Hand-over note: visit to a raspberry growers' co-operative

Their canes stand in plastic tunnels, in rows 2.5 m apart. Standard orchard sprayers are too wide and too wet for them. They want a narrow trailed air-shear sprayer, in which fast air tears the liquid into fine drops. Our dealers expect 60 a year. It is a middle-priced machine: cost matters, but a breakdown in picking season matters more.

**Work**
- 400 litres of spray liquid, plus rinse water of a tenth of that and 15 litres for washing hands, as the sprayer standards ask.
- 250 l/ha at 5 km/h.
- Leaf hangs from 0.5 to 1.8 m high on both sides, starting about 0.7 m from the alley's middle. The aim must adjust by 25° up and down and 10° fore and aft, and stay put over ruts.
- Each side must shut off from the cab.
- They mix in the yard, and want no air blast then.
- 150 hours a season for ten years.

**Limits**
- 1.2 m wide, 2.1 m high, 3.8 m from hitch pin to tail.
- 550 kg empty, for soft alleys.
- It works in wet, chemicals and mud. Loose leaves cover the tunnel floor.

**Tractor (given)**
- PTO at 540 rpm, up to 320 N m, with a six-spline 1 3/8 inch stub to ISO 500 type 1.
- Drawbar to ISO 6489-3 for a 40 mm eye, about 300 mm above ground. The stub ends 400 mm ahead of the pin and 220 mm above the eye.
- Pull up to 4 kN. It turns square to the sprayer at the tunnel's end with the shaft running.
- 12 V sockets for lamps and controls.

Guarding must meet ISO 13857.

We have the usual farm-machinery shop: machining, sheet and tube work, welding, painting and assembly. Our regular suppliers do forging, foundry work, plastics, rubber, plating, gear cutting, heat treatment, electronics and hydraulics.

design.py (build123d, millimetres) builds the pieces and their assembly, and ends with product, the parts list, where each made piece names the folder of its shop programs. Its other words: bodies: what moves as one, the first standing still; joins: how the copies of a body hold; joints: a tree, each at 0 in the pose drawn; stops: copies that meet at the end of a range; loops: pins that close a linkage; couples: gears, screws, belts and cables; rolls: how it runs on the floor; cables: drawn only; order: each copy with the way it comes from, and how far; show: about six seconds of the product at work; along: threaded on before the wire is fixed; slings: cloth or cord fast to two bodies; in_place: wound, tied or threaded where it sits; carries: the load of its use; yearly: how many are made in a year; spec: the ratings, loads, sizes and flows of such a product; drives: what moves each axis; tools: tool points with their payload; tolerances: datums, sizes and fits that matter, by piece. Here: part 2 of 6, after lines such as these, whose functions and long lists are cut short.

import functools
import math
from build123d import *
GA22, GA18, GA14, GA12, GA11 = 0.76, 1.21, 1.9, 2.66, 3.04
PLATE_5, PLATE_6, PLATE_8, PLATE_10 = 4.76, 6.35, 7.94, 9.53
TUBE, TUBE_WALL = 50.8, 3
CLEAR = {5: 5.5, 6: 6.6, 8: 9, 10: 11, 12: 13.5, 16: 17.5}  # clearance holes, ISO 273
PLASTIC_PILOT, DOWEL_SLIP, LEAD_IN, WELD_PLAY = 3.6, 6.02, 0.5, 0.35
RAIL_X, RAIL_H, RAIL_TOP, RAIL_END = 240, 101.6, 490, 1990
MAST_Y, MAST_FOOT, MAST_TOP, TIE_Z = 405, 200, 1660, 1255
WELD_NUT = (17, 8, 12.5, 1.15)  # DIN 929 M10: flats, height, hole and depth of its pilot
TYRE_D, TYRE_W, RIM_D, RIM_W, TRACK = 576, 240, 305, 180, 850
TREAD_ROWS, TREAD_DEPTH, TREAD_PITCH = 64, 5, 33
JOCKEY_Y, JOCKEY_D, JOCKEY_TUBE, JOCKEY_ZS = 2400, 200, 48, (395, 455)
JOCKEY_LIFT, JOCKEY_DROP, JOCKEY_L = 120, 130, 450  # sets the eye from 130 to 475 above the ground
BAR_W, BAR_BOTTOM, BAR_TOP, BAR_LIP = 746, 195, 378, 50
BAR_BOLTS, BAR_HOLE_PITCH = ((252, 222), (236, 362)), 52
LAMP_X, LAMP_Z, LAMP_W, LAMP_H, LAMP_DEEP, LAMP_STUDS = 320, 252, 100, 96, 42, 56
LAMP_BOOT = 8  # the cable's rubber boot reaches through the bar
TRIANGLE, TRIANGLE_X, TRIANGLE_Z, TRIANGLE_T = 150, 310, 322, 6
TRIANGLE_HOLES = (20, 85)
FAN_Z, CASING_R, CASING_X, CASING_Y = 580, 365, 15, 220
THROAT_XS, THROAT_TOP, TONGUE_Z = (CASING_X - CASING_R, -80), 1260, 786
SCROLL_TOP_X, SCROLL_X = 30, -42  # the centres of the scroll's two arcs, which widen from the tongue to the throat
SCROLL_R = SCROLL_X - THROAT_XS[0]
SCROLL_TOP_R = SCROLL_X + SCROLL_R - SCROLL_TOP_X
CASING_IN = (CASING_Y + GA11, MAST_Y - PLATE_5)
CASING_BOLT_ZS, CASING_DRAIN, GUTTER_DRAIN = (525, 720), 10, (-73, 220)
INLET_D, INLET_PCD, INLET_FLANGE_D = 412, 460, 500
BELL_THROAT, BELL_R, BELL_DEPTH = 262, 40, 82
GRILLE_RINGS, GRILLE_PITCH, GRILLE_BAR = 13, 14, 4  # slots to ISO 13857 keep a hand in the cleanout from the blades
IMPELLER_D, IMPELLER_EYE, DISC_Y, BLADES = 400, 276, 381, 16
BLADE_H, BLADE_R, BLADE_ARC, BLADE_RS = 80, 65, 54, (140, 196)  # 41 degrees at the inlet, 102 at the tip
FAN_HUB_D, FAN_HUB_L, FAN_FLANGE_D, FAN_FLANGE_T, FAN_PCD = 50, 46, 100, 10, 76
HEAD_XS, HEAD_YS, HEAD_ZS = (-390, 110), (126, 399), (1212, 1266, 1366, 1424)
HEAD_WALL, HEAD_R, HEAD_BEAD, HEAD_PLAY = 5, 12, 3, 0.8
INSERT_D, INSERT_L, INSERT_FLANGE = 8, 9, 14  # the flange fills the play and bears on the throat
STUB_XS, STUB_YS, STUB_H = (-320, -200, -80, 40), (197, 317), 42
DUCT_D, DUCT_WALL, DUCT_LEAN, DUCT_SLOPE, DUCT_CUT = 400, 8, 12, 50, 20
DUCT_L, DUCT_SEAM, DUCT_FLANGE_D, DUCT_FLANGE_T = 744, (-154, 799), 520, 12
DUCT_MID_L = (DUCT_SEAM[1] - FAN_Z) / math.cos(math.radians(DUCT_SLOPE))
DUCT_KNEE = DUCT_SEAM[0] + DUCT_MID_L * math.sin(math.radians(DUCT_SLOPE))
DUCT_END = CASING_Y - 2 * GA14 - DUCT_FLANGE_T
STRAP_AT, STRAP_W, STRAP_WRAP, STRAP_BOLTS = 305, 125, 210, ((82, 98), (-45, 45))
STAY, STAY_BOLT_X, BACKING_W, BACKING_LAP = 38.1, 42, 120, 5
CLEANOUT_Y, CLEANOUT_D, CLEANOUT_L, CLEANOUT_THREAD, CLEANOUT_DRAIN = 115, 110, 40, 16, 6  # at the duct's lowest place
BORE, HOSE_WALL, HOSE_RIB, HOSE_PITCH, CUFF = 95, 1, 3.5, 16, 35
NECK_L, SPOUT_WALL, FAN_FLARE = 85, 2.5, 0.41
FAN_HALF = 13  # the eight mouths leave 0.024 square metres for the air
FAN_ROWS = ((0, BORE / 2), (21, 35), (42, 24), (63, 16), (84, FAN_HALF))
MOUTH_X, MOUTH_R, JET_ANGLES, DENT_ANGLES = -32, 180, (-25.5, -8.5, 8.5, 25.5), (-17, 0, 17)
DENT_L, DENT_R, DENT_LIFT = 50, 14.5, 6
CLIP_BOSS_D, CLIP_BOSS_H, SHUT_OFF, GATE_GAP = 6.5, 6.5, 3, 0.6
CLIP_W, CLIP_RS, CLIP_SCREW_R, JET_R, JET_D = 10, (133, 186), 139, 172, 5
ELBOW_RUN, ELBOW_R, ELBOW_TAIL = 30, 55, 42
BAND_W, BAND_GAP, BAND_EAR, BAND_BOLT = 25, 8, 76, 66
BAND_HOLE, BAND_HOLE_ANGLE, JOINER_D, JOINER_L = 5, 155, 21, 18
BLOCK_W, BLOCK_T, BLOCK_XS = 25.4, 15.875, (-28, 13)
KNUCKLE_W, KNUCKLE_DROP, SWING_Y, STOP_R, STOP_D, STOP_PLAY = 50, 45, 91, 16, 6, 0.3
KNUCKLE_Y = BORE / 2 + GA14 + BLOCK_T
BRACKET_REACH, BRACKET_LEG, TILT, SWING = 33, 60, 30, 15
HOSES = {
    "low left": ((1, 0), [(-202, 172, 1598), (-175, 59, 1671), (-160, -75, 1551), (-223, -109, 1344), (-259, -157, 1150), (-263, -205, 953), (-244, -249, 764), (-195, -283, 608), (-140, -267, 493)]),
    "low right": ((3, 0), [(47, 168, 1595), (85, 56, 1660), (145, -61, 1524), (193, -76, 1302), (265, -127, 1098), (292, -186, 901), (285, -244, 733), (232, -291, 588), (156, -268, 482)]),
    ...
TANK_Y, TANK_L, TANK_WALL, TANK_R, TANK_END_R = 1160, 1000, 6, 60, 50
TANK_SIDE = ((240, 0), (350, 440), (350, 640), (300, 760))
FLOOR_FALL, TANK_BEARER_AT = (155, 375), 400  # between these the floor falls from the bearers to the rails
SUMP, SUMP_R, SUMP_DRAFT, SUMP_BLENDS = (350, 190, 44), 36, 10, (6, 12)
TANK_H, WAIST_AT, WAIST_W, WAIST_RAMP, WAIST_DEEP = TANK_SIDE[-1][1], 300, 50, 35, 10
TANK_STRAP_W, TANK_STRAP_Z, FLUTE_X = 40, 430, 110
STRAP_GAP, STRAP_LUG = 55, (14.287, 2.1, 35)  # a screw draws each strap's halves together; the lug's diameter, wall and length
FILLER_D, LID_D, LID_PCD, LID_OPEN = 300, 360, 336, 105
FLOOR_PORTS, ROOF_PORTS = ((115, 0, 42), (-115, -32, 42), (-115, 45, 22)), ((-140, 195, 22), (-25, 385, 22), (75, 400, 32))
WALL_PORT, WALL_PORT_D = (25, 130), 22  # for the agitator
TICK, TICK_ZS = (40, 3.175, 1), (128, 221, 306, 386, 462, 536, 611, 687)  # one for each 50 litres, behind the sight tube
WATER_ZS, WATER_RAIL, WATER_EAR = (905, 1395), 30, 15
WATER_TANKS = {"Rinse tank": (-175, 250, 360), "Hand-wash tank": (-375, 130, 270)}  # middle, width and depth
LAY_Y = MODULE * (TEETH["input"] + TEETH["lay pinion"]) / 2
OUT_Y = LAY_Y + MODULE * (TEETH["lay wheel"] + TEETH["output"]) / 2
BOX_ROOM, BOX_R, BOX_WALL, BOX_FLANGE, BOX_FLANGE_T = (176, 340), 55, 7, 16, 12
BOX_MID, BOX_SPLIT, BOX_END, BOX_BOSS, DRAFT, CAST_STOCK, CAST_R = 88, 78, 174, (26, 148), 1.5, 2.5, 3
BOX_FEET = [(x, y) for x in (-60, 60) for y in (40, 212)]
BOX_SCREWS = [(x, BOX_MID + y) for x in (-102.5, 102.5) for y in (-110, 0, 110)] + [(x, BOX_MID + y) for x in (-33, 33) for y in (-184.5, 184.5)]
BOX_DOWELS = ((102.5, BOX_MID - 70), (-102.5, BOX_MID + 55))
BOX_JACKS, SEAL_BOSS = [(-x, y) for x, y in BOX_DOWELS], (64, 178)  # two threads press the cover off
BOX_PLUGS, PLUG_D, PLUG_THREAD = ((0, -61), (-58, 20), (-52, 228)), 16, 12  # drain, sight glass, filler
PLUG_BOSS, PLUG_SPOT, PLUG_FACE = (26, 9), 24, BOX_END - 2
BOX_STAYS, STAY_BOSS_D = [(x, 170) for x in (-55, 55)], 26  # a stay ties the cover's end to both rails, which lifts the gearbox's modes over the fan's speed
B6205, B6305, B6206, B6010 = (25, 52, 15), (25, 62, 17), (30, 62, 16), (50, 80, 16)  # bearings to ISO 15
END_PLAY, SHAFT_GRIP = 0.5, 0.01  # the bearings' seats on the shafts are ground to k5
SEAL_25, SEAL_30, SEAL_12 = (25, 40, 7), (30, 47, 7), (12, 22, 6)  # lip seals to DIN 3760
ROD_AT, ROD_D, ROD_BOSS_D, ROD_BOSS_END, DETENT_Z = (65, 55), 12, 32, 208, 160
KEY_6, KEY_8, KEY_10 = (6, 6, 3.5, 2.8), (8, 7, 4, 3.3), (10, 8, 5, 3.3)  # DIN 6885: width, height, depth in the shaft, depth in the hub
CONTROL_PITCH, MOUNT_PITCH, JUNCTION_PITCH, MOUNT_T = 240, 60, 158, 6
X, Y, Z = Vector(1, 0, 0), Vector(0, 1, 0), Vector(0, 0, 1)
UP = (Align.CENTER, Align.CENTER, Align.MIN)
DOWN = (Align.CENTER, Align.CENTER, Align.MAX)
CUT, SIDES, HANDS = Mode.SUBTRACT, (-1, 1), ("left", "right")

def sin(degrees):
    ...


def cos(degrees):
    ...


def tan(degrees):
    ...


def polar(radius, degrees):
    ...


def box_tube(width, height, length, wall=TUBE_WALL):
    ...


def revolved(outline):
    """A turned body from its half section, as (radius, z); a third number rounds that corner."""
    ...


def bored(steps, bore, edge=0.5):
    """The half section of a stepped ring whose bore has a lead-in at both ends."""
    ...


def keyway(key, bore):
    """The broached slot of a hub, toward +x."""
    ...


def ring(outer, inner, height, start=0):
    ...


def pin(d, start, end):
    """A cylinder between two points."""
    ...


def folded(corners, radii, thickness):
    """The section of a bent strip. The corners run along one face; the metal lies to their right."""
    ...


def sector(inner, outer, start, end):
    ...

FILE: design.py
def make_tyre():
    r, top, w = RIM_D / 2, TYRE_D / 2 - TREAD_DEPTH, TYRE_W / 2
    crown = [(top - 16, 3 * TREAD_PITCH + 6), (top - 5, 2 * TREAD_PITCH + 2), (top, TREAD_PITCH)]
    outside = [(r, RIM_W / 2), (r + 16, RIM_W / 2 + 2), (r + 40, w - 8), (r + 70, w), (r + 100, w - 4), *crown]
    inside = [(top - 8, 2 * TREAD_PITCH - 8), (top - 24, w - 20), (r + 70, w - 6), (r + 18, RIM_W / 2 - 7), (r, RIM_W / 2 - 12)]
    both = lambda half: [*half, *[(a, -z) for a, z in half[::-1]]]
    carcass = revolved(both(outside) + both(inside[::-1])[::-1])
    step, blocks = math.pi * TYRE_D / TREAD_ROWS, []
    for column, (sink, lean) in enumerate(((0, 0), (2.5, 8), (10.5, 16))):
        for s in SIDES:
            with BuildPart() as block:  # a zigzag turf block
                with BuildSketch(Plane((TYRE_D / 2 - sink, 0, s * (column + 0.5) * (TREAD_PITCH + 1)), x_dir=Y, z_dir=(cos(lean), 0, s * sin(lean)))):
                    a, b = step / 2 - 2.5, TREAD_PITCH / 2 - 1.2
                    Polygon((-a - 5, -b), (a - 5, -b), (a + 4, 2), (a + 1, b), (1 - a, b), (4 - a, 2), align=None)
                extrude(amount=-TREAD_DEPTH - 2.5)
            blocks += [block.part.rotate(Axis.Z, 360 / TREAD_ROWS * (k + (column + (s > 0)) % 2 / 2)) for k in range(TREAD_ROWS)]
    with BuildPart() as tyre:
        add(carcass.fuse(*blocks))
    return tyre.part


def make_jockey_tube():
    low = JOCKEY_D + 40 + JOCKEY_LIFT
    with BuildPart() as tube:
        add(ring(JOCKEY_TUBE, 42.2, JOCKEY_L, low))
        with Locations((0, 0, low + JOCKEY_L)):
            Cylinder(JOCKEY_TUBE / 2, 12, align=UP)
        with Locations((-45, 0, sum(JOCKEY_ZS) / 2)):
            Box(8, 116, 90, align=(Align.MIN, Align.CENTER, Align.CENTER))
            Box(22.5, 24, 80, align=(Align.MIN, Align.CENTER, Align.CENTER))
        for crank in (((0, 0, 10), (0, 0, 40)), ((-5, 0, 35), (95, 0, 35)), ((90, 0, 31), (90, 0, 110))):
            add(pin(12, *(Vector(end) + Z * (low + JOCKEY_L) for end in crank)))
        with BuildSketch(Plane.YZ.offset(-45)):
            with Locations(*[(s * 45, z) for s in SIDES for z in JOCKEY_ZS]):
                Circle(CLEAR[10] / 2)
        extrude(amount=8, mode=CUT)
    return tube.part


def make_jockey_leg():
    top = JOCKEY_D + 40
    with BuildPart() as leg:
        with BuildSketch(Plane.XZ):
            with Locations((0, JOCKEY_D / 2 - 20)):
                Rectangle(68, top - JOCKEY_D / 2 + 20, align=(Align.CENTER, Align.MIN))
                Rectangle(56, top - JOCKEY_D / 2 + 10, align=(Align.CENTER, Align.MIN), mode=CUT)
        extrude(amount=26, both=True)
        add(ring(42, 36, JOCKEY_L - 10, top))
        add(pin(20, (-36, 0, JOCKEY_D / 2), (36, 0, JOCKEY_D / 2)))
    return leg.part


def make_jockey_wheel():
    r = JOCKEY_D / 2
    half = [(10.1, 27.8), (20, 27.8), (24, 6), (58, 6), (62, 24), (r - 12, 24), (r, 12)]
    return revolved([*half, *[(a, -z) for a, z in half[::-1]]])


# ---- Rear bar

def make_rear_bar():
    ear = TRIANGLE_Z + TRIANGLE_HOLES[1] + 12
    with BuildPart() as bar:
        with BuildSketch(Plane.YZ):
            add(folded([(-BAR_LIP, BAR_BOTTOM + GA11), (0, BAR_BOTTOM + GA11), (0, ear)], [4], GA11))
        extrude(amount=BAR_W / 2, both=True)
        with BuildSketch(Plane.XZ):
            with Locations((0, BAR_TOP)):
                Rectangle(BAR_W, 60, align=(Align.CENTER, Align.MIN))
            with Locations(*[(s * TRIANGLE_X, BAR_TOP) for s in SIDES]):
                Trapezoid(66, ear - BAR_TOP, 60, align=(Align.CENTER, Align.MIN), mode=CUT)
            with Locations((0, 260)):
                SlotOverall(32, 7, rotation=90)
            for d, holes in ((CLEAR[12], BAR_BOLTS), (9, [(13, BAR_TOP - 15)]), (11, [(2.5 * BAR_HOLE_PITCH, 220)]),
                             (7, [(3.5 * BAR_HOLE_PITCH, 220)]), (12, [(LAMP_X, LAMP_Z)]), (CLEAR[5], [(LAMP_X, LAMP_Z + s * LAMP_STUDS / 2) for s in SIDES]),
                             (CLEAR[5], [(TRIANGLE_X, TRIANGLE_Z + h) for h in TRIANGLE_HOLES])):
                with Locations(*[(s * x, z) for x, z in holes for s in SIDES]):
                    Circle(d / 2)
        extrude(amount=-GA11, mode=CUT)
        with Locations((0, -24, BAR_BOTTOM)):
            with GridLocations(BAR_HOLE_PITCH, 0, 10, 1):
                Cylinder(9 / 2, GA11, align=UP, mode=CUT)
        fillet(bar.edges().filter_by(Axis.Z).group_by(Axis.Y)[0], 10)
    return bar.part


def lamp_lens():
    with BuildPart() as lens:
        with BuildSketch(Plane.XY.offset(10)):
            RectangleRounded(LAMP_W, LAMP_H, 12)
        extrude(amount=LAMP_DEEP - 10)
        chamfer(lens.faces().sort_by(Axis.Z)[-1].edges(), 5)
        with Locations((-20, 0, LAMP_DEEP), (28, 0, LAMP_DEEP)):
            with GridLocations(0, 40, 1, 2):
                Cone(15, 12, 1.2, align=UP)
    return lens.part


def make_rear_lamp():
    with BuildPart() as lamp:
        add(lamp_lens())
        split(bisect_by=Plane.YZ.offset(LAMP_W / 10), keep=Keep.BOTTOM)
        with BuildSketch():
            RectangleRounded(LAMP_W, LAMP_H, 12)
        extrude(amount=10)
        with GridLocations(0, LAMP_STUDS, 1, 2):
            Cylinder(5 / 2, 12, align=DOWN)
        Cylinder(11 / 2, LAMP_BOOT, align=DOWN)
        with Locations((2, 0, LAMP_DEEP)):
            with GridLocations(0, LAMP_H - 22, 1, 2):
                Cylinder(3.5, 1.5, align=UP)
    return lamp.part


def make_indicator_lens():
    with BuildPart() as lens:
        add(lamp_lens())
        split(bisect_by=Plane.YZ.offset(LAMP_W / 10), keep=Keep.TOP)
    return lens.part


def make_reflector():
    with BuildPart() as reflector:
        with BuildSketch() as outline:
            Polygon((-TRIANGLE / 2, 0), (TRIANGLE / 2, 0), (0, TRIANGLE * sin(60)), align=None)
            fillet(outline.vertices(), 2)
            with Locations(*[(0, h) for h in TRIANGLE_HOLES]):
                Circle(CLEAR[5] / 2, mode=CUT)
        extrude(amount=TRIANGLE_T)
    return reflector.part


# ---- Blower, drawn as seen from the rear about the impeller's axis

def casing_outline():
    with BuildSketch() as outline:
        with Locations((CASING_X, 0)):
            Circle(CASING_R)
        with Locations((THROAT_XS[0], 0)):
            Rectangle(THROAT_XS[1] - THROAT_XS[0], THROAT_TOP - FAN_Z, align=Align.MIN)
    return outline.sketch


def inlet_bolts():
    return [polar(INLET_PCD / 2, 60 * k) for k in range(6)]


HEAD_SCREWS, HEAD_SCREW_Z = (-300, -130), THROAT_TOP - 20


def make_blower_rear_wall():
    with BuildPart() as wall:
        with BuildSketch():
            add(casing_outline())
            Circle(INLET_D / 2, mode=CUT)
            with Locations(*inlet_bolts()):
                Circle(WELD_NUT[2] / 2, mode=CUT)
            with Locations(*[(x, HEAD_SCREW_Z - FAN_Z) for x in HEAD_SCREWS]):
                Circle(CLEAR[6] / 2, mode=CUT)
        extrude(amount=GA11)
    return wall.part


def make_blower_front_wall():
    with BuildPart() as wall:
        with BuildSketch():
            add(casing_outline())
            Circle(SEAL_25[1] / 2 + 4, mode=CUT)
            with Locations(*[(s * RAIL_X, z - FAN_Z) for s in SIDES for z in CASING_BOLT_ZS]):
                Circle(WELD_NUT[2] / 2, mode=CUT)
            with Locations(GUTTER_DRAIN):  # rain that gathers between scroll and tongue runs out here
                Circle(CASING_DRAIN / 2, mode=CUT)
            with Locations(*[(x, y - OUT_Y) for x, y in BOX_FEET]):
                Circle(CLEAR[10] / 2, mode=CUT)
        extrude(amount=PLATE_5)
    return wall.part


CASING_DEEP = CASING_IN[1] - CASING_IN[0]
WRAP_ANGLES, SCROLL_TOP_ANGLES = (-180, 0), (0, math.degrees(math.acos((THROAT_XS[1] - SCROLL_TOP_X) / SCROLL_TOP_R)))


def make_blower_wrapper():
    with BuildPart() as wrapper:
        with BuildSketch():
            add(sector(SCROLL_R - GA14, SCROLL_R, *WRAP_ANGLES))
        extrude(amount=CASING_DEEP)
        add(pin(CASING_DRAIN, (0, 0, CASING_DEEP / 2), (0, -2 * SCROLL_R, CASING_DEEP / 2)), mode=CUT)
    return wrapper.part


def make_scroll_top():
    with BuildPart() as top:
        with BuildSketch():
            add(sector(SCROLL_TOP_R - GA14, SCROLL_TOP_R, *SCROLL_TOP_ANGLES))
        extrude(amount=CASING_DEEP)
    return top.part


def throat_wall(bottom):
    with BuildPart() as wall:
        with BuildSketch():
            Rectangle(CASING_DEEP, THROAT_TOP - bottom, align=(Align.CENTER, Align.MAX))
            with Locations((0, HEAD_SCREW_Z - THROAT_TOP)):
                Circle(CLEAR[6] / 2, mode=CUT)
        extrude(amount=GA14)
    return wall.part


def make_throat_wall():
    return throat_wall(FAN_Z)


def make_blower_tongue():
    return throat_wall(TONGUE_Z)


def bell_corners():
    """The face of the inlet ring that lies on the spinning mandrel, as (radius, z)."""
    return [(BELL_THROAT / 2, 0), (BELL_THROAT / 2, BELL_DEPTH), (INLET_FLANGE_D / 2, BELL_DEPTH)]


def make_inlet_ring():
    with BuildPart() as bell:
        with BuildSketch(Plane.XZ):
            add(folded(bell_corners(), [BELL_R], GA14))
        revolve(axis=Axis.Z)
        with Locations(*[(x, y, BELL_DEPTH) for x, y in inlet_bolts()]):
            Cylinder(CLEAR[10] / 2, 10, mode=CUT)
    return bell.part


def make_inlet_guard():
    with BuildPart() as guard:
        with BuildSketch():
            for k in range(GRILLE_RINGS):
                Circle(GRILLE_PITCH * (GRILLE_RINGS - k + 1) - GRILLE_BAR)
                Circle(GRILLE_PITCH * (GRILLE_RINGS - k), mode=CUT)
            for k in range(3):
                Rectangle(INLET_FLANGE_D, 2 * GRILLE_BAR, rotation=60 * k, mode=CUT)
        slots = extrude(amount=GA14, mode=Mode.PRIVATE)
        Cylinder(INLET_FLANGE_D / 2, GA14, align=UP)
        add(slots, mode=CUT)
        with Locations(*inlet_bolts()):
            Cylinder(CLEAR[10] / 2, GA14, align=UP, mode=CUT)
    return guard.part


def hub_screws():
    return [polar(FAN_PCD / 2, 30 + 60 * k) for k in range(6)]


FAN_DISC_BORE = FAN_HUB_D + 0.05


def make_impeller_disc():
    with BuildPart() as disc:
        add(ring(IMPELLER_D, FAN_DISC_BORE, GA11))
        with Locations(*hub_screws()):
            Cylinder(CLEAR[8] / 2, GA11, align=UP, mode=CUT)
    return disc.part


def make_impeller_shroud():
    return ring(IMPELLER_D, IMPELLER_EYE, GA11)


def make_impeller_blade():
    with BuildPart() as blade:
        with BuildSketch():
            add(sector(BLADE_R, BLADE_R + GA11, -BLADE_ARC / 2, BLADE_ARC / 2))
        extrude(amount=BLADE_H)
    return blade.part


FAN_HUB_STEPS = ((FAN_HUB_D, 0, FAN_HUB_L - FAN_FLANGE_T), (FAN_FLANGE_D, FAN_HUB_L - FAN_FLANGE_T, FAN_HUB_L))
FAN_HUB_BORE = 20


def make_impeller_hub():
    with BuildPart() as hub:
        add(revolved(bored(FAN_HUB_STEPS, FAN_HUB_BORE)))
        add(keyway(KEY_6, FAN_HUB_BORE), mode=CUT)
        with Locations(*[(x, y, FAN_HUB_L) for x, y in hub_screws()]):
            Cylinder(8 / 2, FAN_FLANGE_T, align=DOWN, mode=CUT)
    return hub.part


def make_hub_washer():
    return ring(FAN_HUB_D - 6, CLEAR[8], PLATE_6)


def stub_points():
    return [(x, y) for x in STUB_XS for y in STUB_YS]


@functools.cache
def distributor_body(inset):
    """The distributor's outside, or with inset its room: spigot, funnel, bead and eight stubs."""
    r = HEAD_R
    spigot = (THROAT_XS[0] + GA14 + HEAD_PLAY, THROAT_XS[1] - GA14 - HEAD_PLAY, CASING_IN[0] + HEAD_PLAY, HEAD_YS[1])
    neck = (spigot[0] + 2, spigot[1] - 14, spigot[2] + 5, HEAD_YS[1])
    box = (HEAD_XS[0] + HEAD_BEAD, HEAD_XS[1] - HEAD_BEAD, HEAD_YS[0] + HEAD_BEAD, HEAD_YS[1])
    bead = (*HEAD_XS, *HEAD_YS)
    bottom, throat, flange, top = HEAD_ZS
    cores = [[(bottom + r, spigot), (throat + 40, spigot)], [(throat + 4, neck), (flange, box), (top - r, box)], [(flange + 2, bead), (flange + 6, bead)]]
    with BuildPart() as body:
        for rows in cores:
            with BuildPart(mode=Mode.PRIVATE) as lump:
                ConvexPolyhedron([(x, y, z) for z, (x0, x1, y0, y1) in rows for x in (x0 + r, x1 - r) for y in (y0 + r, y1 - r)], align=None)
                offset(amount=r - inset, kind=Kind.ARC)
            add(lump.part)
        with Locations(*[(x, y, top - inset) for x, y in stub_points()]):
            add(distributor_stub(inset))
    return body.part


def distributor_stub(inset):
    r, foot = BORE / 2 - inset, 2 + inset
    with BuildPart() as stub:
        with BuildSketch(Plane.XZ):
            with BuildLine():
                FilletPolyline((0, STUB_H), (r, STUB_H), (r, foot), radius=6 - inset)
                Polyline((r + foot, 0), (0, 0), (0, STUB_H))
                RadiusArc((r, foot), (r + foot, 0), -foot)
            make_face()
        revolve(axis=Axis.Z)
    return stub.part


def head_screws():
    """Where each screw through the throat bears, and the way that it comes from."""
    y = sum(CASING_IN) / 2
    return [*[(Vector(x, CASING_Y, HEAD_SCREW_Z), -Y) for x in HEAD_SCREWS], *[(Vector(x, y, HEAD_SCREW_Z), X * s) for x, s in zip(THROAT_XS, SIDES)]]


def make_air_distributor():
    with BuildPart() as head:
        add(distributor_body(0))
        add(distributor_body(HEAD_WALL), mode=CUT)
        split(bisect_by=Plane.XY.offset(HEAD_ZS[0] + HEAD_R + 1), keep=Keep.TOP)
        with Locations(*[(x, y, HEAD_ZS[-1] + STUB_H) for x, y in stub_points()]):
            Cylinder(BORE / 2 - 6, 2 * HEAD_WALL + 2, mode=CUT)
        for point, way in head_screws():
            add(pin(INSERT_D, point, point - way * 12), mode=CUT)
    return head.part


def make_distributor_insert():
    barrel, flange = INSERT_D / 2 + 0.04, INSERT_FLANGE / 2
    return revolved([(3, 0), (flange, 0), (flange, -HEAD_PLAY), (barrel, -HEAD_PLAY), (barrel, -INSERT_L), (3, -INSERT_L)])


# ---- Intake duct

UPPER_MITRE, LOWER_MITRE = (DUCT_SLOPE - DUCT_LEAN) / 2, (90 - DUCT_SLOPE) / 2


def duct_length(length, start, end):
    """A length of pipe whose two cuts rise toward +x by these angles."""
    with BuildPart() as pipe:
        add(ring(DUCT_D, DUCT_D - 2 * DUCT_WALL, length + DUCT_D, -DUCT_D / 2))
        split(bisect_by=Plane((0, 0, 0), z_dir=(-sin(start), 0, cos(start))))
        split(bisect_by=Plane((0, 0, length), z_dir=(sin(end), 0, -cos(end))))
    return pipe.part


DUCTS = {"stack": (DUCT_L, UPPER_MITRE, DUCT_CUT), "knee": (DUCT_MID_L, LOWER_MITRE, -UPPER_MITRE), "foot": (DUCT_END - DUCT_KNEE, 0, -LOWER_MITRE)}


def strap_bolts():
    """Each bolt of the duct's strap: its angle from the front, and its height on the strap."""
    return [(s * a, h) for s in SIDES for a in STRAP_BOLTS[0] for h in STRAP_BOLTS[1]]


def strap_holes(level):
    return [pin(CLEAR[6], (*polar(DUCT_D / 2 - 12, a), level + h), (*polar(DUCT_D / 2 + 6, a), level + h)) for a, h in strap_bolts()]


def make_duct_stack():
    with BuildPart() as stack:
        add(duct_length(*DUCTS["stack"]))
        add(strap_holes(STRAP_AT), mode=CUT)
    return stack.part


def make_duct_knee():
    return duct_length(*DUCTS["knee"])


CLEANOUT_AT = DUCT_END - CLEANOUT_Y


def make_duct_foot():
    with BuildPart() as foot:
        add(duct_length(*DUCTS["foot"]))
        add(pin(CLEANOUT_D, (0, 0, CLEANOUT_AT), (-DUCT_D, 0, CLEANOUT_AT)), mode=CUT)
    return foot.part


def make_cleanout_socket():
    """Its mouth lies at z = 0; the other end is flush with the bore of the duct, which runs along y."""
    axis = CLEANOUT_L + DUCT_D / 2
    with BuildPart() as socket:
        add(ring(CLEANOUT_D, CLEANOUT_D - 12, CLEANOUT_L + 30, -CLEANOUT_L - 30))
        add(pin(DUCT_D - 2 * DUCT_WALL, (0, -CLEANOUT_D, -axis), (0, CLEANOUT_D, -axis)), mode=CUT)
    return socket.part


def make_cleanout_cap():
    r = CLEANOUT_D / 2
    with BuildPart() as cap:
        add(revolved([(CLEANOUT_DRAIN / 2, 0), (r, 0), (r, -CLEANOUT_THREAD), (r + 6, -CLEANOUT_THREAD), (r + 6, 3), (r + 4, 5), (CLEANOUT_DRAIN / 2, 5)]))
        with PolarLocations(r + 6, 12):
            with Locations((0, 0, -CLEANOUT_THREAD)):
                Cylinder(3, CLEANOUT_THREAD, align=UP)
    return cap.part


def make_duct_flange():
    with BuildPart() as flange:
        add(ring(DUCT_FLANGE_D, DUCT_D - 2 * DUCT_WALL, DUCT_FLANGE_T))
        with Locations(*inlet_bolts()):
            Cylinder(CLEAR[10] / 2, DUCT_FLANGE_T, align=UP, mode=CUT)
    return flange.part


def make_duct_strap():
    with BuildPart() as strap:
        with BuildSketch():
            add(sector(DUCT_D / 2, DUCT_D / 2 + GA12, -STRAP_WRAP / 2, STRAP_WRAP / 2))
        extrude(amount=STRAP_W / 2, both=True)
        add(strap_holes(0), mode=CUT)
    return strap.part


BACKING_R = DUCT_D / 2 - DUCT_WALL - PLATE_5
BACKING_ANGLES = (STRAP_BOLTS[0][0] - BACKING_LAP, STRAP_BOLTS[0][1] + BACKING_LAP)


def make_strap_backing():
    """Inside the duct; it carries the threads for four of the strap's bolts."""
    with BuildPart() as backing:
        with BuildSketch():
            add(sector(BACKING_R, BACKING_R + PLATE_5, *BACKING_ANGLES))
        extrude(amount=BACKING_W / 2, both=True)
        add([pin(6, (*polar(BACKING_R - 2, a), h), (*polar(DUCT_D / 2, a), h)) for a, h in strap_bolts() if a > 0], mode=CUT)
    return backing.part


# The stay stands square to the duct and ends at the middle of the mast tie
STAY_END = (MAST_Y - PLATE_6 - DUCT_SEAM[0], TIE_Z - DUCT_SEAM[1])
STAY_AT = STAY_END[1] * cos(DUCT_LEAN) - STAY_END[0] * sin(DUCT_LEAN)
STAY_L = STAY_END[0] * cos(DUCT_LEAN) + STAY_END[1] * sin(DUCT_LEAN) - DUCT_D / 2 - GA12


def make_duct_stay():
    with BuildPart() as stay:
        add(box_tube(STAY, STAY, STAY_L + STAY))
        split(bisect_by=Plane((0, 0, STAY_L), z_dir=(sin(DUCT_LEAN), 0, -cos(DUCT_LEAN))))
    return stay.part


def make_stay_foot():
    with BuildPart() as foot:
        with BuildSketch():
            RectangleRounded(2 * STAY_BOLT_X + 30, 48, 8)
            with GridLocations(2 * STAY_BOLT_X, 0, 2, 1):
                Circle(CLEAR[10] / 2, mode=CUT)
        extrude(amount=PLATE_6)
    return foot.part


# ---- Spouts: x runs from the neck's end to the mouth

def fan_section(x, r, inset):
    """A flattened round, across x."""
    flat, r = max(BORE / 2 + FAN_FLARE * x - r, 0.5), r - inset
    with BuildSketch(Plane.YZ.offset(x)) as section:
        SlotCenterToCenter(2 * flat, 2 * r)
    return section.sketch.face()


def dent(angle, grow):
    start = Vector(MOUTH_X, 0, FAN_HALF + DENT_LIFT) + Vector(*polar(MOUTH_R - DENT_L, angle))
    reach = DENT_L + 30
    return Solid.make_cone(2 + grow, 2 + grow + (DENT_R - 2) * reach / DENT_L, reach, Plane(start, z_dir=(*polar(1, angle), 0)))


@functools.cache
def spout_body(inset):
    """A whole spout's outside, or with inset its air way, which runs on past both ends."""
    end, past = MOUTH_X + MOUTH_R + (14 if inset else 4), 14 if inset else 0
    with BuildPart() as body:
        loft([fan_section(x, r, inset) for x, r in FAN_ROWS])
        loft([fan_section(x, FAN_HALF, inset) for x in (FAN_ROWS[-1][0], end)], ruled=True)
        add(pin(BORE - 2 * inset, (-NECK_L - past, 0, 0), (0, 0, 0)))
        add([dent(a, inset) for a in DENT_ANGLES], mode=CUT)
    return body.part


def fan_point(r, angle, z):
    return Vector(MOUTH_X, 0, z) + Vector(*polar(r, angle))

def spout_air_way():
    """With a boss for each clip's screw."""
    with BuildPart() as room:
        add(spout_body(SPOUT_WALL))
        with Locations(*[fan_point(CLIP_SCREW_R, a, FAN_HALF - CLIP_BOSS_H) for a in JET_ANGLES]):
            Cone(CLIP_BOSS_D / 2 - 0.3, CLIP_BOSS_D / 2, CLIP_BOSS_H, align=UP, mode=CUT)
    return room.part


def spout_holes():
    return [pin(d, fan_point(r, a, FAN_HALF - deep), fan_point(r, a, FAN_HALF))
            for a in JET_ANGLES for r, d, deep in ((CLIP_SCREW_R, 2.2, CLIP_BOSS_H), (JET_R, JET_D, SPOUT_WALL))]


@functools.cache
def spout_half_outside():
    with BuildPart() as half:
        add(spout_body(0))
        split(bisect_by=Plane.XY)
        split(bisect_by=Plane((-NECK_L, 0, SPOUT_WALL), z_dir=(cos(SHUT_OFF), 0, -sin(SHUT_OFF))))
        with Locations((MOUTH_X, 0, -1)):
            Cone(MOUTH_R, MOUTH_R - 60 * tan(SHUT_OFF), 60, align=UP, mode=Mode.INTERSECT)
    return half.part


def make_spout_half():
    with BuildPart() as half:
        add(spout_half_outside())
        add(spout_air_way(), mode=CUT)
        add(spout_holes(), mode=CUT)
    return half.part


def make_shear_clip():
    with BuildPart() as clip:
        with BuildSketch(Plane.XZ):
            add(folded([(CLIP_RS[0], -FAN_HALF), (CLIP_RS[1], -FAN_HALF), (CLIP_RS[1], FAN_HALF), (CLIP_RS[0], FAN_HALF)], [2, 2], GA18))
        extrude(amount=CLIP_W / 2, both=True)
        for r, d in ((CLIP_SCREW_R, 3.2), (JET_R, JET_D + 0.2)):
            with Locations((r, 0)):
                Cylinder(d / 2, 3 * FAN_HALF, mode=CUT)
    return clip.part


JET_SHANK, JET_TAIL, JET_FEED = JET_D + 0.08, 11, FAN_HALF + GA18 + 5.5
JET_RING = (4, 9, 0.7)  # DIN 6799: groove, outside, thickness


def make_jet():
    face = FAN_HALF + GA18
    with BuildPart() as jet:
        add(revolved([(0, -face - 2.2), (JET_SHANK / 2, -face - 2.2), (JET_SHANK / 2, face), (4, face), (4, face + 9), (0, face + 9)]))
        add(ring(JET_D + 1, JET_RING[0], JET_RING[2] + 0.05, -face - JET_RING[2] - 0.05), mode=CUT)
        add(pin(4, (0, 0, JET_FEED), (-JET_TAIL, 0, JET_FEED)))
        add([pin(1.5, (0, 0, 0), (4, 0, 0)), pin(2, (0, 0, -1), (0, 0, JET_FEED + 1)), pin(2, (0, 0, JET_FEED), (-JET_TAIL, 0, JET_FEED))], mode=CUT)
    return jet.part


def make_jet_ring():
    """Open toward +x."""
    groove, outer, thickness = JET_RING
    with BuildPart() as clip:
        add(ring(outer, groove, thickness))
        Box(outer, 3.3, thickness, align=(Align.MIN, Align.CENTER, Align.MIN), mode=CUT)
    return clip.part


def make_air_elbow():
    """Its spigot lies in the neck, along +x; the hose comes down -z onto its tail."""
    bend = (-ELBOW_RUN, 0, ELBOW_R)
    with BuildPart() as elbow:
        with BuildSketch(Plane.YZ.offset(-ELBOW_RUN)):
            Circle(BORE / 2)
            Circle(BORE / 2 - 5, mode=CUT)
        revolve(axis=Axis(bend, Y), revolution_arc=90)
        with Locations(Location((0, 0, 0), (0, 90, 0))):
            add(ring(BORE, BORE - 10, ELBOW_RUN, -ELBOW_RUN))
            add(ring(BORE - 2 * SPOUT_WALL, BORE - 10, 30))
        with Locations((-ELBOW_RUN - ELBOW_R, 0, ELBOW_R)):
            add(ring(BORE, BORE - 10, ELBOW_TAIL))
    return elbow.part


def make_clamp_band():
    """Round the z axis, with its ears toward -x."""
    r, bend, half = BORE / 2, 2.5, BAND_GAP / 2
    centre = Vector(-math.sqrt((r + GA14 + bend) ** 2 - (half + GA14 + bend) ** 2), half + GA14 + bend)
    angle = math.degrees(math.atan2(centre.Y, centre.X))
    with BuildPart() as band:
        with BuildSketch():
            add(sector(r, r + GA14, -angle, angle))
            for s in SIDES:
                with Locations((centre.X, s * centre.Y)):
                    add(sector(bend, bend + GA14, *sorted((-90 * s, (angle - 180) * s))))
                with Locations((centre.X, s * (half + GA14 / 2))):
                    Rectangle(BAND_EAR + centre.X, GA14, align=(Align.MAX, Align.CENTER))
        extrude(amount=BAND_W / 2, both=True)
        add(pin(CLEAR[6], (-BAND_BOLT, -10, 0), (-BAND_BOLT, 10, 0)), mode=CUT)
        add([pin(BAND_HOLE, *(polar(r + reach, s * BAND_HOLE_ANGLE) for reach in (-1, GA14 + 1))) for s in SIDES], mode=CUT)
        fillet(band.edges().filter_by(Axis.Y).group_by(Axis.X)[0], 8)
    return band.part


def make_clamp_block():
    with BuildPart() as block:
        with Locations((sum(BLOCK_XS) / 2, 0)):
            Box(BLOCK_XS[1] - BLOCK_XS[0], BLOCK_W, BLOCK_T, align=DOWN)
        Cylinder(10 / 2, BLOCK_T, align=DOWN, mode=CUT)
        with Locations((-STOP_R, 0)):
            Cylinder(STOP_D / 2, BLOCK_T, align=DOWN, mode=CUT)
    return block.part


def stop_slot(middle, half):
    """The arc in which a stop pin runs."""
    reach = half - math.degrees(STOP_PLAY / 2 / STOP_R)
    with BuildSketch() as slot:
        SlotArc(Edge.make_three_point_arc(*(polar(STOP_R, middle + k * reach) for k in (-1, 0, 1))), STOP_D + STOP_PLAY)
    return slot.sketch


def make_holder_knuckle():
    """The tilt axis is y; the swing axis stands at SWING_Y."""
    r, inner = KNUCKLE_W / 2, (KNUCKLE_Y + PLATE_5, PLATE_5 - KNUCKLE_DROP)
    with BuildPart() as knuckle:
        with BuildSketch(Plane.YZ):
            add(folded([(inner[0], r), inner, (SWING_Y + r, inner[1])], [7], PLATE_5))
        extrude(amount=r, both=True)
        fillet(knuckle.edges().filter_by(Axis.Y).group_by(Axis.Z)[-1], r - 4)
        fillet(knuckle.edges().filter_by(Axis.Z).group_by(Axis.Y)[-1], r - 4)
        with BuildSketch(Plane.XZ.offset(-KNUCKLE_Y)):
            Circle(10.2 / 2)
            add([stop_slot(0, TILT), stop_slot(180, TILT)])
        extrude(amount=-PLATE_5, mode=CUT)
        with BuildSketch(Plane((0, SWING_Y, -KNUCKLE_DROP))):
            Circle(10.2 / 2)
            add(stop_slot(90, SWING))
        extrude(amount=PLATE_5, mode=CUT)
    return knuckle.part


SPRING_WASHER = (10.5, 23, 2.5)  # DIN 6796, pressed flat by its bolt


def make_tilt_washer():
    return ring(SPRING_WASHER[1], SPRING_WASHER[0], SPRING_WASHER[2])


def make_holder_bracket():
    """The swing axis is z; the leg's back lies at +y."""
    r, back = KNUCKLE_W / 2, BRACKET_REACH - PLATE_6
    with BuildPart() as bracket:
        with BuildSketch(Plane.YZ):
            add(folded([(back, -BRACKET_LEG), (back, -PLATE_6), (-18, -PLATE_6)], [6.5], PLATE_6))
        extrude(amount=r, both=True)
        fillet(bracket.edges().filter_by(Axis.Z).group_by(Axis.Y)[0], 12)
        Cylinder(10.2 / 2, PLATE_6, align=DOWN, mode=CUT)
        with Locations((0, STOP_R)):
            Cylinder(STOP_D / 2, PLATE_6, align=DOWN, mode=CUT)
    return bracket.part


DRIP_R, DRIP_TOP, DRIP_THREAD, DRIP_TAIL, DRIP_BAND, DRIP_OUTLETS = 62, 75, 6, 22, 4, (-10.5, -3.5, 3.5, 10.5)
METERING_DISC = (15, 1, 2)  # outside, orifice, thickness; changed under the cap for another dose


def make_drip_valve():
    """Clipped round the x axis, with its body toward +z."""
    with BuildPart() as valve:
        add(pin(BORE + 3, (-DRIP_BAND / 2, 0, 0), (DRIP_BAND / 2, 0, 0)))
        add(pin(12, (0, 0, 0), (0, 0, DRIP_R)))
        add(pin(18, (0, 0, DRIP_R - 10), (0, 0, DRIP_TOP)))
        add(pin(10, (-DRIP_TAIL, 0, DRIP_R), (0, 0, DRIP_R)))
        with Locations((10, 0, DRIP_R)):
            Box(8, 30, 10)
        add(pin(BORE, (-30, 0, 0), (30, 0, 0)), mode=CUT)
        with Locations((0, 0, DRIP_TOP)):
            Cylinder(METERING_DISC[0] / 2 + 0.1, METERING_DISC[2], align=DOWN, mode=CUT)
    return valve.part


def make_metering_disc():
    """Eight of them pass 5.3 litres a minute at 3 bar: 250 litres a hectare at 5 km/h in rows of 2.5 m."""
    return ring(*METERING_DISC)


def make_drip_cap():
    return revolved([(0, 0), (9, 0), (9, -DRIP_THREAD), (11, -DRIP_THREAD), (11, 5), (9, 8), (0, 8)])


def make_hose_clip():
    outer = BORE + 2 * HOSE_WALL
    with BuildPart() as clip:
        add([ring(outer + 1.6, outer, 16), ring(outer + 1.6, BORE, 0.8, -0.8)])  # the lip reaches over the hose's end onto the tail
        add(pin(10, (outer / 2 + 5.3, -11, 9), (outer / 2 + 5.3, 11, 9)))
    return clip.part


def hose_path(name):
    """The centre line between the two cuffs."""
    start, end = HOSE_START[name], HOSE_END[name]
    points = [start.position + Z * CUFF, *map(Vector, HOSES[name][1]), end.position + end.z_axis.direction * CUFF]
    lengths = [sum((b - a).length for a, b in zip(points[:k], points[1:k + 1])) for k in range(len(points))]
    return Edge.make_spline(points, [Z, -end.z_axis.direction], parameters=lengths, scale=False)


def make_air_hose(name):
    """Smooth in the bore, with a rib at each pitch and a plain cuff at each end."""
    path, bore = hose_path(name), BORE / 2
    root, ribs = bore + HOSE_WALL, round(path.length / HOSE_PITCH)
    planes, side = [Plane(HOSE_START[name].position)], X
    for place in [(k + part) / ribs for k in range(ribs) for part in (0, 0.2, 0.8)] + [1]:
        along = path % place
        side = (side - along * side.dot(along)).normalized()
        planes.append(Plane(path @ place, side, along))
    planes.append(planes[-1].offset(CUFF))
    outside = [Wire.make_circle(root + HOSE_RIB * (0 < k < len(planes) - 1 and k % 3 != 1), p) for k, p in enumerate(planes)]
    inside = [Wire.make_circle(bore, p) for p in (planes[0], *planes[1::3], planes[-1])]
    skins = [face for rings in (outside, inside) for face in Shell.make_loft(rings, ruled=True).faces()]
    with BuildPart() as hose:
        add(Solid(Shell([*skins, *(Face(outside[k], [inside[k]]) for k in (0, -1))])).fix(), clean=False)
    return hose.part


LIQUID_D = 16
LIQUID_OFF = BORE / 2 + HOSE_WALL + HOSE_RIB + LIQUID_D / 2 + 1


def make_hose_tie():
    crest = BORE / 2 + HOSE_WALL + HOSE_RIB + 0.1
    with BuildPart() as tie:
        for grow, mode in ((1.5, Mode.ADD), (0, CUT)):
            big, small = crest + grow, LIQUID_D / 2 + 0.5 + grow
            touch = math.degrees(math.acos((big - small) / LIQUID_OFF))
            with BuildSketch():
                Circle(big)
                with Locations((LIQUID_OFF, 0)):
                    Circle(small)
                far = polar(small, touch)
                Polygon(polar(big, -touch), (LIQUID_OFF + far[0], -far[1]), (LIQUID_OFF + far[0], far[1]), polar(big, touch), align=None)
            extrude(amount=3.5, both=True, mode=mode)
        with Locations((LIQUID_OFF + LIQUID_D / 2 + 4.5, 0)):
            Box(7, 8, 9)
    return tie.part


def make_line_clip():
    """It closes the joint between two lengths of the left liquid line."""
    with BuildPart() as clip:
        add(ring(JOINER_D, LIQUID_D + 0.5, JOINER_L, -JOINER_L / 2))
        add(pin(7, (JOINER_D / 2 + 2, -9, 0), (JOINER_D / 2 + 2, 9, 0)))
    return clip.part


# ---- Tank, about the middle of its floor

def tank_section(inset, waist=0, lift=0):
    """A waist draws in sides and roof; the lift raises the floor."""
    (foot, _), (belly, height), floor = *TANK_SIDE[:2], lift - waist
    side = [(foot + (belly - foot) * floor / height, floor), *TANK_SIDE[1:]]
    with BuildSketch() as section:
        Polygon(*side, *[(-x, z) for x, z in side[::-1]], align=None)
        fillet(section.vertices(), TANK_R)
        if inset + waist:
            offset(amount=-inset - waist)
    return section.sketch.face()


@functools.cache
def tank_body(inset):
    """The tank's outside, or with inset its room. Two waists take the straps, and the floor falls to a sump in the middle."""
    half, shift, (low, high) = TANK_L / 2 - inset, inset * WAIST_DEEP / WAIST_RAMP / 2, FLOOR_FALL
    waist = lambda y: [(y + s * (WAIST_W / 2 + shift + WAIST_RAMP * out), WAIST_DEEP * (1 - out)) for s, out in ((-1, 1), (-1, 0), (1, 0), (1, 1))]
    rows = [(low, 0), *waist(WAIST_AT), (high, 0), (half, 0)]
    sections = [(y, tank_section(inset, deep, TUBE * min((y - low) / (high - low), 1))) for y, deep in rows]
    narrower = inset * (1 / cos(SUMP_DRAFT) - tan(SUMP_DRAFT))
    with BuildPart() as sump:
        with BuildSketch(Plane.XY.offset(inset)):
            RectangleRounded(SUMP[0] - 2 * narrower, SUMP[1] - 2 * narrower, SUMP_R - narrower)
        extrude(amount=-SUMP[2], taper=SUMP_DRAFT)
        fillet(sump.faces().sort_by(Axis.Z)[0].edges(), SUMP_BLENDS[1] - inset)
    with BuildPart() as body:
        loft([Plane.XZ.offset(s * y) * section for s in SIDES for y, section in sections[::s]], ruled=True)
        ends = body.faces().sort_by(Axis.Y)
        fillet(ends[0].edges() + ends[-1].edges(), TANK_END_R - inset)
        with BuildSketch():  # two flutes stiffen each end
            for x, s in [(a * FLUTE_X, b) for a in SIDES for b in SIDES]:
                Polygon(*[(x + y, s * (half - deep)) for y, deep in waist(0)[::s]], align=None)
        extrude(amount=TANK_H, dir=Z, mode=CUT)
        add(sump.part)
        floor = next(face for face in body.faces() if face.inner_wires())
        fillet(floor.inner_wires()[0].edges(), SUMP_BLENDS[0] + inset)
    return body.part


def lid_screws():
    return [polar(LID_PCD / 2, 60 * k) for k in range(6)]


def make_tank():
    with BuildPart() as tank:
        add(tank_body(0))
        add(tank_body(TANK_WALL), mode=CUT)
        with Locations((0, 0, TANK_H)):
            Cylinder(FILLER_D / 2, 20, mode=CUT)
            with Locations(*lid_screws()):
                Cylinder(PLASTIC_PILOT / 2, 20, mode=CUT)
        for level, ports in ((-SUMP[2], FLOOR_PORTS), (TANK_H, ROOF_PORTS)):
            add([pin(d, (x, y, level - 10), (x, y, level + 10)) for x, y, d in ports], mode=CUT)
        add(pin(WALL_PORT_D, *[(WALL_PORT[0], TANK_L / 2 + s * 10, WALL_PORT[1]) for s in SIDES]), mode=CUT)
        with BuildSketch(Plane.XZ.offset(-TANK_L / 2)):
            with Locations(*[(ROOF_PORTS[1][0], z) for z in TICK_ZS]):
                SlotOverall(*TICK[:2])
        extrude(amount=TICK[2], mode=CUT)
    return tank.part


STRAP_TOP = TANK_H - WAIST_DEEP + GA22


def make_tank_strap():
    """One half: from its bolt on the rail straight to the tank's belly, and over the shoulder to its lug."""
    sides = tank_section(0, WAIST_DEEP).edges().filter_by(GeomType.LINE)
    _, wall, shoulder = sorted((e for e in sides if e.center().X > 100), key=lambda e: e.center().Y)
    r, bolt, top = TANK_R - WAIST_DEEP, TANK_STRAP_Z - RAIL_TOP, Axis((STRAP_GAP / 2, TANK_H - WAIST_DEEP), X)
    knee = Vector(RAIL_X + TUBE / 2, bolt + 15)
    belly = Vector(wall.vertices().sort_by(Axis.Y)[0]) - X * r - knee
    taut = Axis(knee, belly.rotate(Axis.Z, -math.degrees(math.asin(r / belly.length))))
    corners = [tuple(a.intersect(b))[:2] for a, b in ((taut, Axis(wall)), (Axis(wall), Axis(shoulder)), (Axis(shoulder), top))]
    with BuildPart() as strap:
        with BuildSketch(Plane.XZ):
            add(folded([(knee.X, bolt - 25), (knee.X, knee.Y), *corners, tuple(top.position)[:2]], [5, r, r, r], GA22))
        extrude(amount=TANK_STRAP_W / 2, both=True)
        add(pin(CLEAR[10], (RAIL_X, 0, bolt), (RAIL_X + TUBE, 0, bolt)), mode=CUT)
    return strap.part


def make_strap_lug():
    d, wall, length = STRAP_LUG
    return ring(d, d - 2 * wall, length)


LID_HINGE = (0, -LID_D / 2 - 6, 22)


def make_lid_ring():
    r, (_, y, z) = FILLER_D / 2, LID_HINGE
    with BuildPart() as seat:
        add(revolved([(r - 8, -12), (r - 0.5, -12), (r - 0.5, 0), (LID_D / 2, 0), (LID_D / 2, 5), (r + 6, 5), (r + 6, 20), (r - 2, 20), (r - 2, 8), (r - 8, 8)]))
        with Locations((0, y + 4, 0)):
            with GridLocations(72.4, 0, 2, 1):
                Box(12, 26, z + 8, align=UP)
        add(pin(6, (-36, y, z), (36, y, z)))
        with Locations(*lid_screws()):
            Cylinder(5.2 / 2, 12, mode=CUT)
    return seat.part


def make_lid():
    r, (_, y, z) = FILLER_D / 2, LID_HINGE
    with BuildPart() as lid:
        add(revolved([(0, 40), (r - 40, 36), (r - 2, 24), (r - 2, 20), (r + 10, 20), (r + 10, 27), (r - 38, 40), (30, 43), (28, 56), (0, 58)]))
        with Locations((0, y, z)):
            Box(60, 30, 6, align=(Align.CENTER, Align.MIN, Align.MIN))
        add(pin(14, (-30, y, z), (30, y, z)))
        add(pin(6.2, (-30, y, z), (30, y, z)), mode=CUT)
        with Locations((0, r + 14, 26)):
            Box(90, 20, 8)
    return lid.part


def make_basket():
    r = FILLER_D / 2 - 9
    with BuildPart() as basket:
        add(revolved([(0, -220), (r - 25, -220), (r, 8), (r + 6, 8), (r + 6, 11), (r - 2, 11), (r - 27, -218), (0, -218)]))
        with Locations((0, 0, -220)):
            with GridLocations(18, 0, 9, 1):
                Box(4, 150, 6, mode=CUT)
    return basket.part


ELBOW_END, SUCTION_END, DRAIN_END, DRAIN_STEM = (40, 0, 20), (70, 0, 36), (0, 0, 60), 70
RETURN_END, DIP_PIPE, SIPHON_HOLE = (60, 0, 28), (26, 670), (3, 30)  # the pipe's bore and depth, the hole's diameter and depth


def tank_fitting(hole, tail, end):
    """A fitting welded into the wall under z = 0 and flush with its inside. Its hose tail turns toward +x, or runs straight on."""
    bend = (0, 0, end[2] if end[0] else 0)
    with BuildPart() as fitting:
        add(pin(hole, (0, 0, -TANK_WALL), (0, 0, 0)))
        with BuildSketch():
            RegularPolygon(hole / 2 + 10, 6)
        extrude(amount=9)
        add([pin(tail + 4, (0, 0, 0), (0, 0, bend[2] + tail / 2 + 2)), pin(tail, bend, end)])
        add([pin(tail - 5, (0, 0, -TANK_WALL), (0, 0, end[2])), pin(tail - 5, bend, end)], mode=CUT)
    return fitting.part


def make_agitator():
    """Its 3 mm nozzle takes 9 litres a minute at 3 bar."""
    with BuildPart() as agitator:
        add(tank_fitting(WALL_PORT_D, 16, ELBOW_END))
        add(revolved([(5.5, -TANK_WALL), (11, -TANK_WALL), (11, -110), (9, -110), (3 / 2, -50)]))
    return agitator.part


def make_return_pipe():
    """It lets the surplus out just over the floor, where it beats no air in; a hole under the roof breaks the siphon."""
    d, (bore, depth), (hole, level) = ROOF_PORTS[2][2], DIP_PIPE, SIPHON_HOLE
    with BuildPart() as pipe:
        add([tank_fitting(d, 25, RETURN_END), ring(d, bore, depth - TANK_WALL, -depth)])
        add(pin(hole, (0, 0, -level), (d, 0, -level)), mode=CUT)
    return pipe.part


def make_drain_valve():
    """Shut: a spring holds the plug on its seat until the cord lifts the stem."""
    with BuildPart() as valve:
        add(tank_fitting(FLOOR_PORTS[1][2], 34, DRAIN_END))
        add(revolved([(0, -TANK_WALL), (19, -TANK_WALL), (19, -TANK_WALL - 4), (5, -TANK_WALL - 10), (5, -DRAIN_STEM), (0, -DRAIN_STEM)]))
    return valve.part


def make_drain_handle():
    hole = ROOF_PORTS[0][2]
    with BuildPart() as handle:
        with BuildSketch():
            RegularPolygon(hole / 2 + 10, 6)
        extrude(amount=9)
        add([pin(hole, (0, 0, -TANK_WALL), (0, 0, 0)), pin(12, (0, 0, 0), (0, 0, 36)), pin(16, (-35, 0, 36), (35, 0, 36))])
    return handle.part


WATER_H, WATER_OUTLET = WATER_ZS[1] - WATER_ZS[0], (40, 25, 60)


def water_tank(name, cap):
    """Its back lies at z = 0, with an ear above and below; y is up."""
    _, width, deep = WATER_TANKS[name]
    with BuildPart() as tank:
        with Locations((0, 0, deep / 2)):
            Box(width, WATER_H, deep)
        fillet(tank.edges(), 14)
        with BuildSketch():
            RectangleRounded(width - 2 * WATER_EAR, WATER_H + 4 * WATER_EAR, 8)
            with GridLocations(width - 4 * WATER_EAR, WATER_H + 2 * WATER_EAR, 2, 2):
                Circle(CLEAR[8] / 2, mode=CUT)
        extrude(amount=MOUNT_T)
        add(pin(cap, (0, WATER_H / 2, deep - 80), (0, WATER_H / 2 + 28, deep - 80)))
        with Locations((0, 0, deep / 2)):
            Box(width - 12, WATER_H - 12, deep - 12, mode=CUT)
    return tank.part


def make_rinse_tank():
    reach, drop, z = WATER_OUTLET
    with BuildPart() as tank:
        add(water_tank("Rinse tank", 120))
        add([pin(26, (0, -WATER_H / 2, z), (0, -WATER_H / 2 - drop - 13, z)), pin(19, (0, -WATER_H / 2 - drop, z), (-reach, -WATER_H / 2 - drop, z))])
    return tank.part


def make_hand_wash_tank():
    deep, y = WATER_TANKS["Hand-wash tank"][2], 26 - WATER_H / 2
    with BuildPart() as tank:
        add(water_tank("Hand-wash tank", 44))
        add([pin(22, (0, y, deep), (0, y, deep + 45)), pin(14, (0, y + 22, deep + 32), (0, y - 30, deep + 32)), pin(8, (-20, y + 22, deep + 32), (20, y + 22, deep + 32))])
    return tank.part


# ---- Gearbox: z along the shafts, y up from the input shaft

def box_outline(grow):
    with BuildSketch() as outline:
        with Locations((0, BOX_MID)):
            RectangleRounded(BOX_ROOM[0] + 2 * grow, BOX_ROOM[1] + 2 * grow, BOX_R + grow)
    return outline.sketch


def boss(point, d, root, tip):
    """A cast boss that is d across at its tip."""
    return Solid.make_cone(d / 2 + abs(tip - root) * tan(2 * DRAFT), d / 2, abs(tip - root), Plane((*point, root), z_dir=(0, 0, tip - root)))


def cored(outside, room):
    return outside - room


def gear_tub(end, stock):
    """The outside of one half of the housing, from the joint face to its end wall."""
    way = math.copysign(1, end - BOX_SPLIT)
    joint, flange = BOX_SPLIT - way * stock, BOX_SPLIT + way * BOX_FLANGE_T
    with BuildPart() as tub:
        loft(box_sections(BOX_WALL, way, joint, end), ruled=True)
        loft(box_sections(BOX_WALL + BOX_FLANGE, way, joint, flange), ruled=True)
        fillet(tub.faces().filter_by(Plane.XY).sort_by(Axis.Z)[1].inner_wires()[0].edges(), CAST_R)
    return tub.part


def box_sections(grow, way, *levels):
    return [Plane.XY.offset(z) * box_outline(grow - (z - BOX_SPLIT) * way * tan(DRAFT)).face() for z in levels]


def gear_room(floor, stock, bosses):
    """The cored room of one half, round its bosses."""
    way = math.copysign(1, floor - BOX_SPLIT)
    with BuildPart() as room:
        loft(box_sections(0, way, BOX_SPLIT - way * stock, floor), ruled=True)
        fillet(room.faces().sort_by(Axis((0, 0, 0), Z * way))[-1].edges(), CAST_R)
        add(bosses, mode=CUT)
    return room.part


SHAFT_YS = (0, LAY_Y, OUT_Y)
SEAT_SLIP, SEAL_SHOULDER, FOOT_TAP = 0.015, 5, 21  # seats in H7
CASE_SEATS = [(y, b[1], BOX_BOSS[0] - b[2], b[1] - 9) for y, b in zip(SHAFT_YS, (B6205, B6305, B6205))]  # axis, bore, floor, relief
COVER_SEATS = [(y, b[1], BOX_BOSS[1] + b[2] + END_PLAY, b[1] - 9) for y, b in zip(SHAFT_YS, (B6206, B6205, B6205))]


def bearing_seat(d, point, mouth, floor):
    """The bore for a bearing or a seal, with its lead-in."""
    way, r = math.copysign(1, floor - mouth), d / 2
    return Pos(point) * revolved([(0, mouth), (r + LEAD_IN, mouth), (r, mouth + way * LEAD_IN), (r, floor), (0, floor)])


def gear_case_casting(stock):
    """The outside and the cored room."""
    bosses = [boss((0, y), d + 18, BOX_WALL, BOX_BOSS[0]) for y, d, _, _ in CASE_SEATS] + [boss(p, 26, BOX_WALL, BOX_BOSS[0]) for p in BOX_FEET]
    return gear_tub(-stock, stock), gear_room(BOX_WALL + 1, stock, bosses)


def make_gear_case():
    with BuildPart() as case:
        add(cored(*gear_case_casting(0)))
        for y, d, floor, relief in CASE_SEATS:
            add(bearing_seat(d + SEAT_SLIP, (0, y), BOX_BOSS[0], floor), mode=CUT)
            add(pin(relief, (0, y, floor - 2), (0, y, floor)), mode=CUT)
        add(pin(SEAL_25[1] - 2 * SEAL_SHOULDER, (0, OUT_Y, 0), (0, OUT_Y, BOX_BOSS[0])), mode=CUT)
        add(bearing_seat(SEAL_25[1], (0, OUT_Y), 0, SEAL_25[2]), mode=CUT)
        with Locations(*BOX_FEET):
            Cylinder(10 / 2, FOOT_TAP, align=UP, mode=CUT)
        with Locations((0, 0, BOX_SPLIT)):
            with Locations(*BOX_SCREWS, *BOX_DOWELS):
                Cylinder(6 / 2, BOX_FLANGE_T, align=DOWN, mode=CUT)
    return case.part


def gear_cover_casting(stock):
    """The outside and the cored room."""
    inner = BOX_END - BOX_WALL
    with BuildPart() as cover:
        add(gear_tub(BOX_END, stock))
        fillet(cover.faces().sort_by(Axis.Z)[-1].edges(), BOX_WALL + CAST_R)
        add(boss(ROD_AT, ROD_BOSS_D - 2 * stock * tan(2 * DRAFT), inner, ROD_BOSS_END + stock))
        add(boss((0, 0), SEAL_BOSS[0] - 2 * stock * tan(2 * DRAFT), inner, SEAL_BOSS[1] + stock))
        add([boss(p, STAY_BOSS_D - 2 * stock * tan(2 * DRAFT), inner, SEAL_BOSS[1] + stock) for p in BOX_STAYS])
    with BuildPart() as guide:  # the selector's guide runs out to the wall
        with BuildSketch(Plane((ROD_AT[0] + 15, ROD_AT[1], inner), z_dir=-Z, x_dir=X)):
            SlotCenterToCenter(30, ROD_BOSS_D + 4)
        extrude(amount=inner - BOX_BOSS[1], taper=2 * DRAFT)
    bosses = [boss((0, y), d + 18, inner, BOX_BOSS[1]) for y, d, _, _ in COVER_SEATS]
    bosses += [boss(p, PLUG_BOSS[0], inner, inner - PLUG_BOSS[1]) for p in BOX_PLUGS] + [boss(p, STAY_BOSS_D, inner, BOX_BOSS[1]) for p in BOX_STAYS]
    return cover.part, gear_room(inner - 1, stock, [*bosses, guide.part])
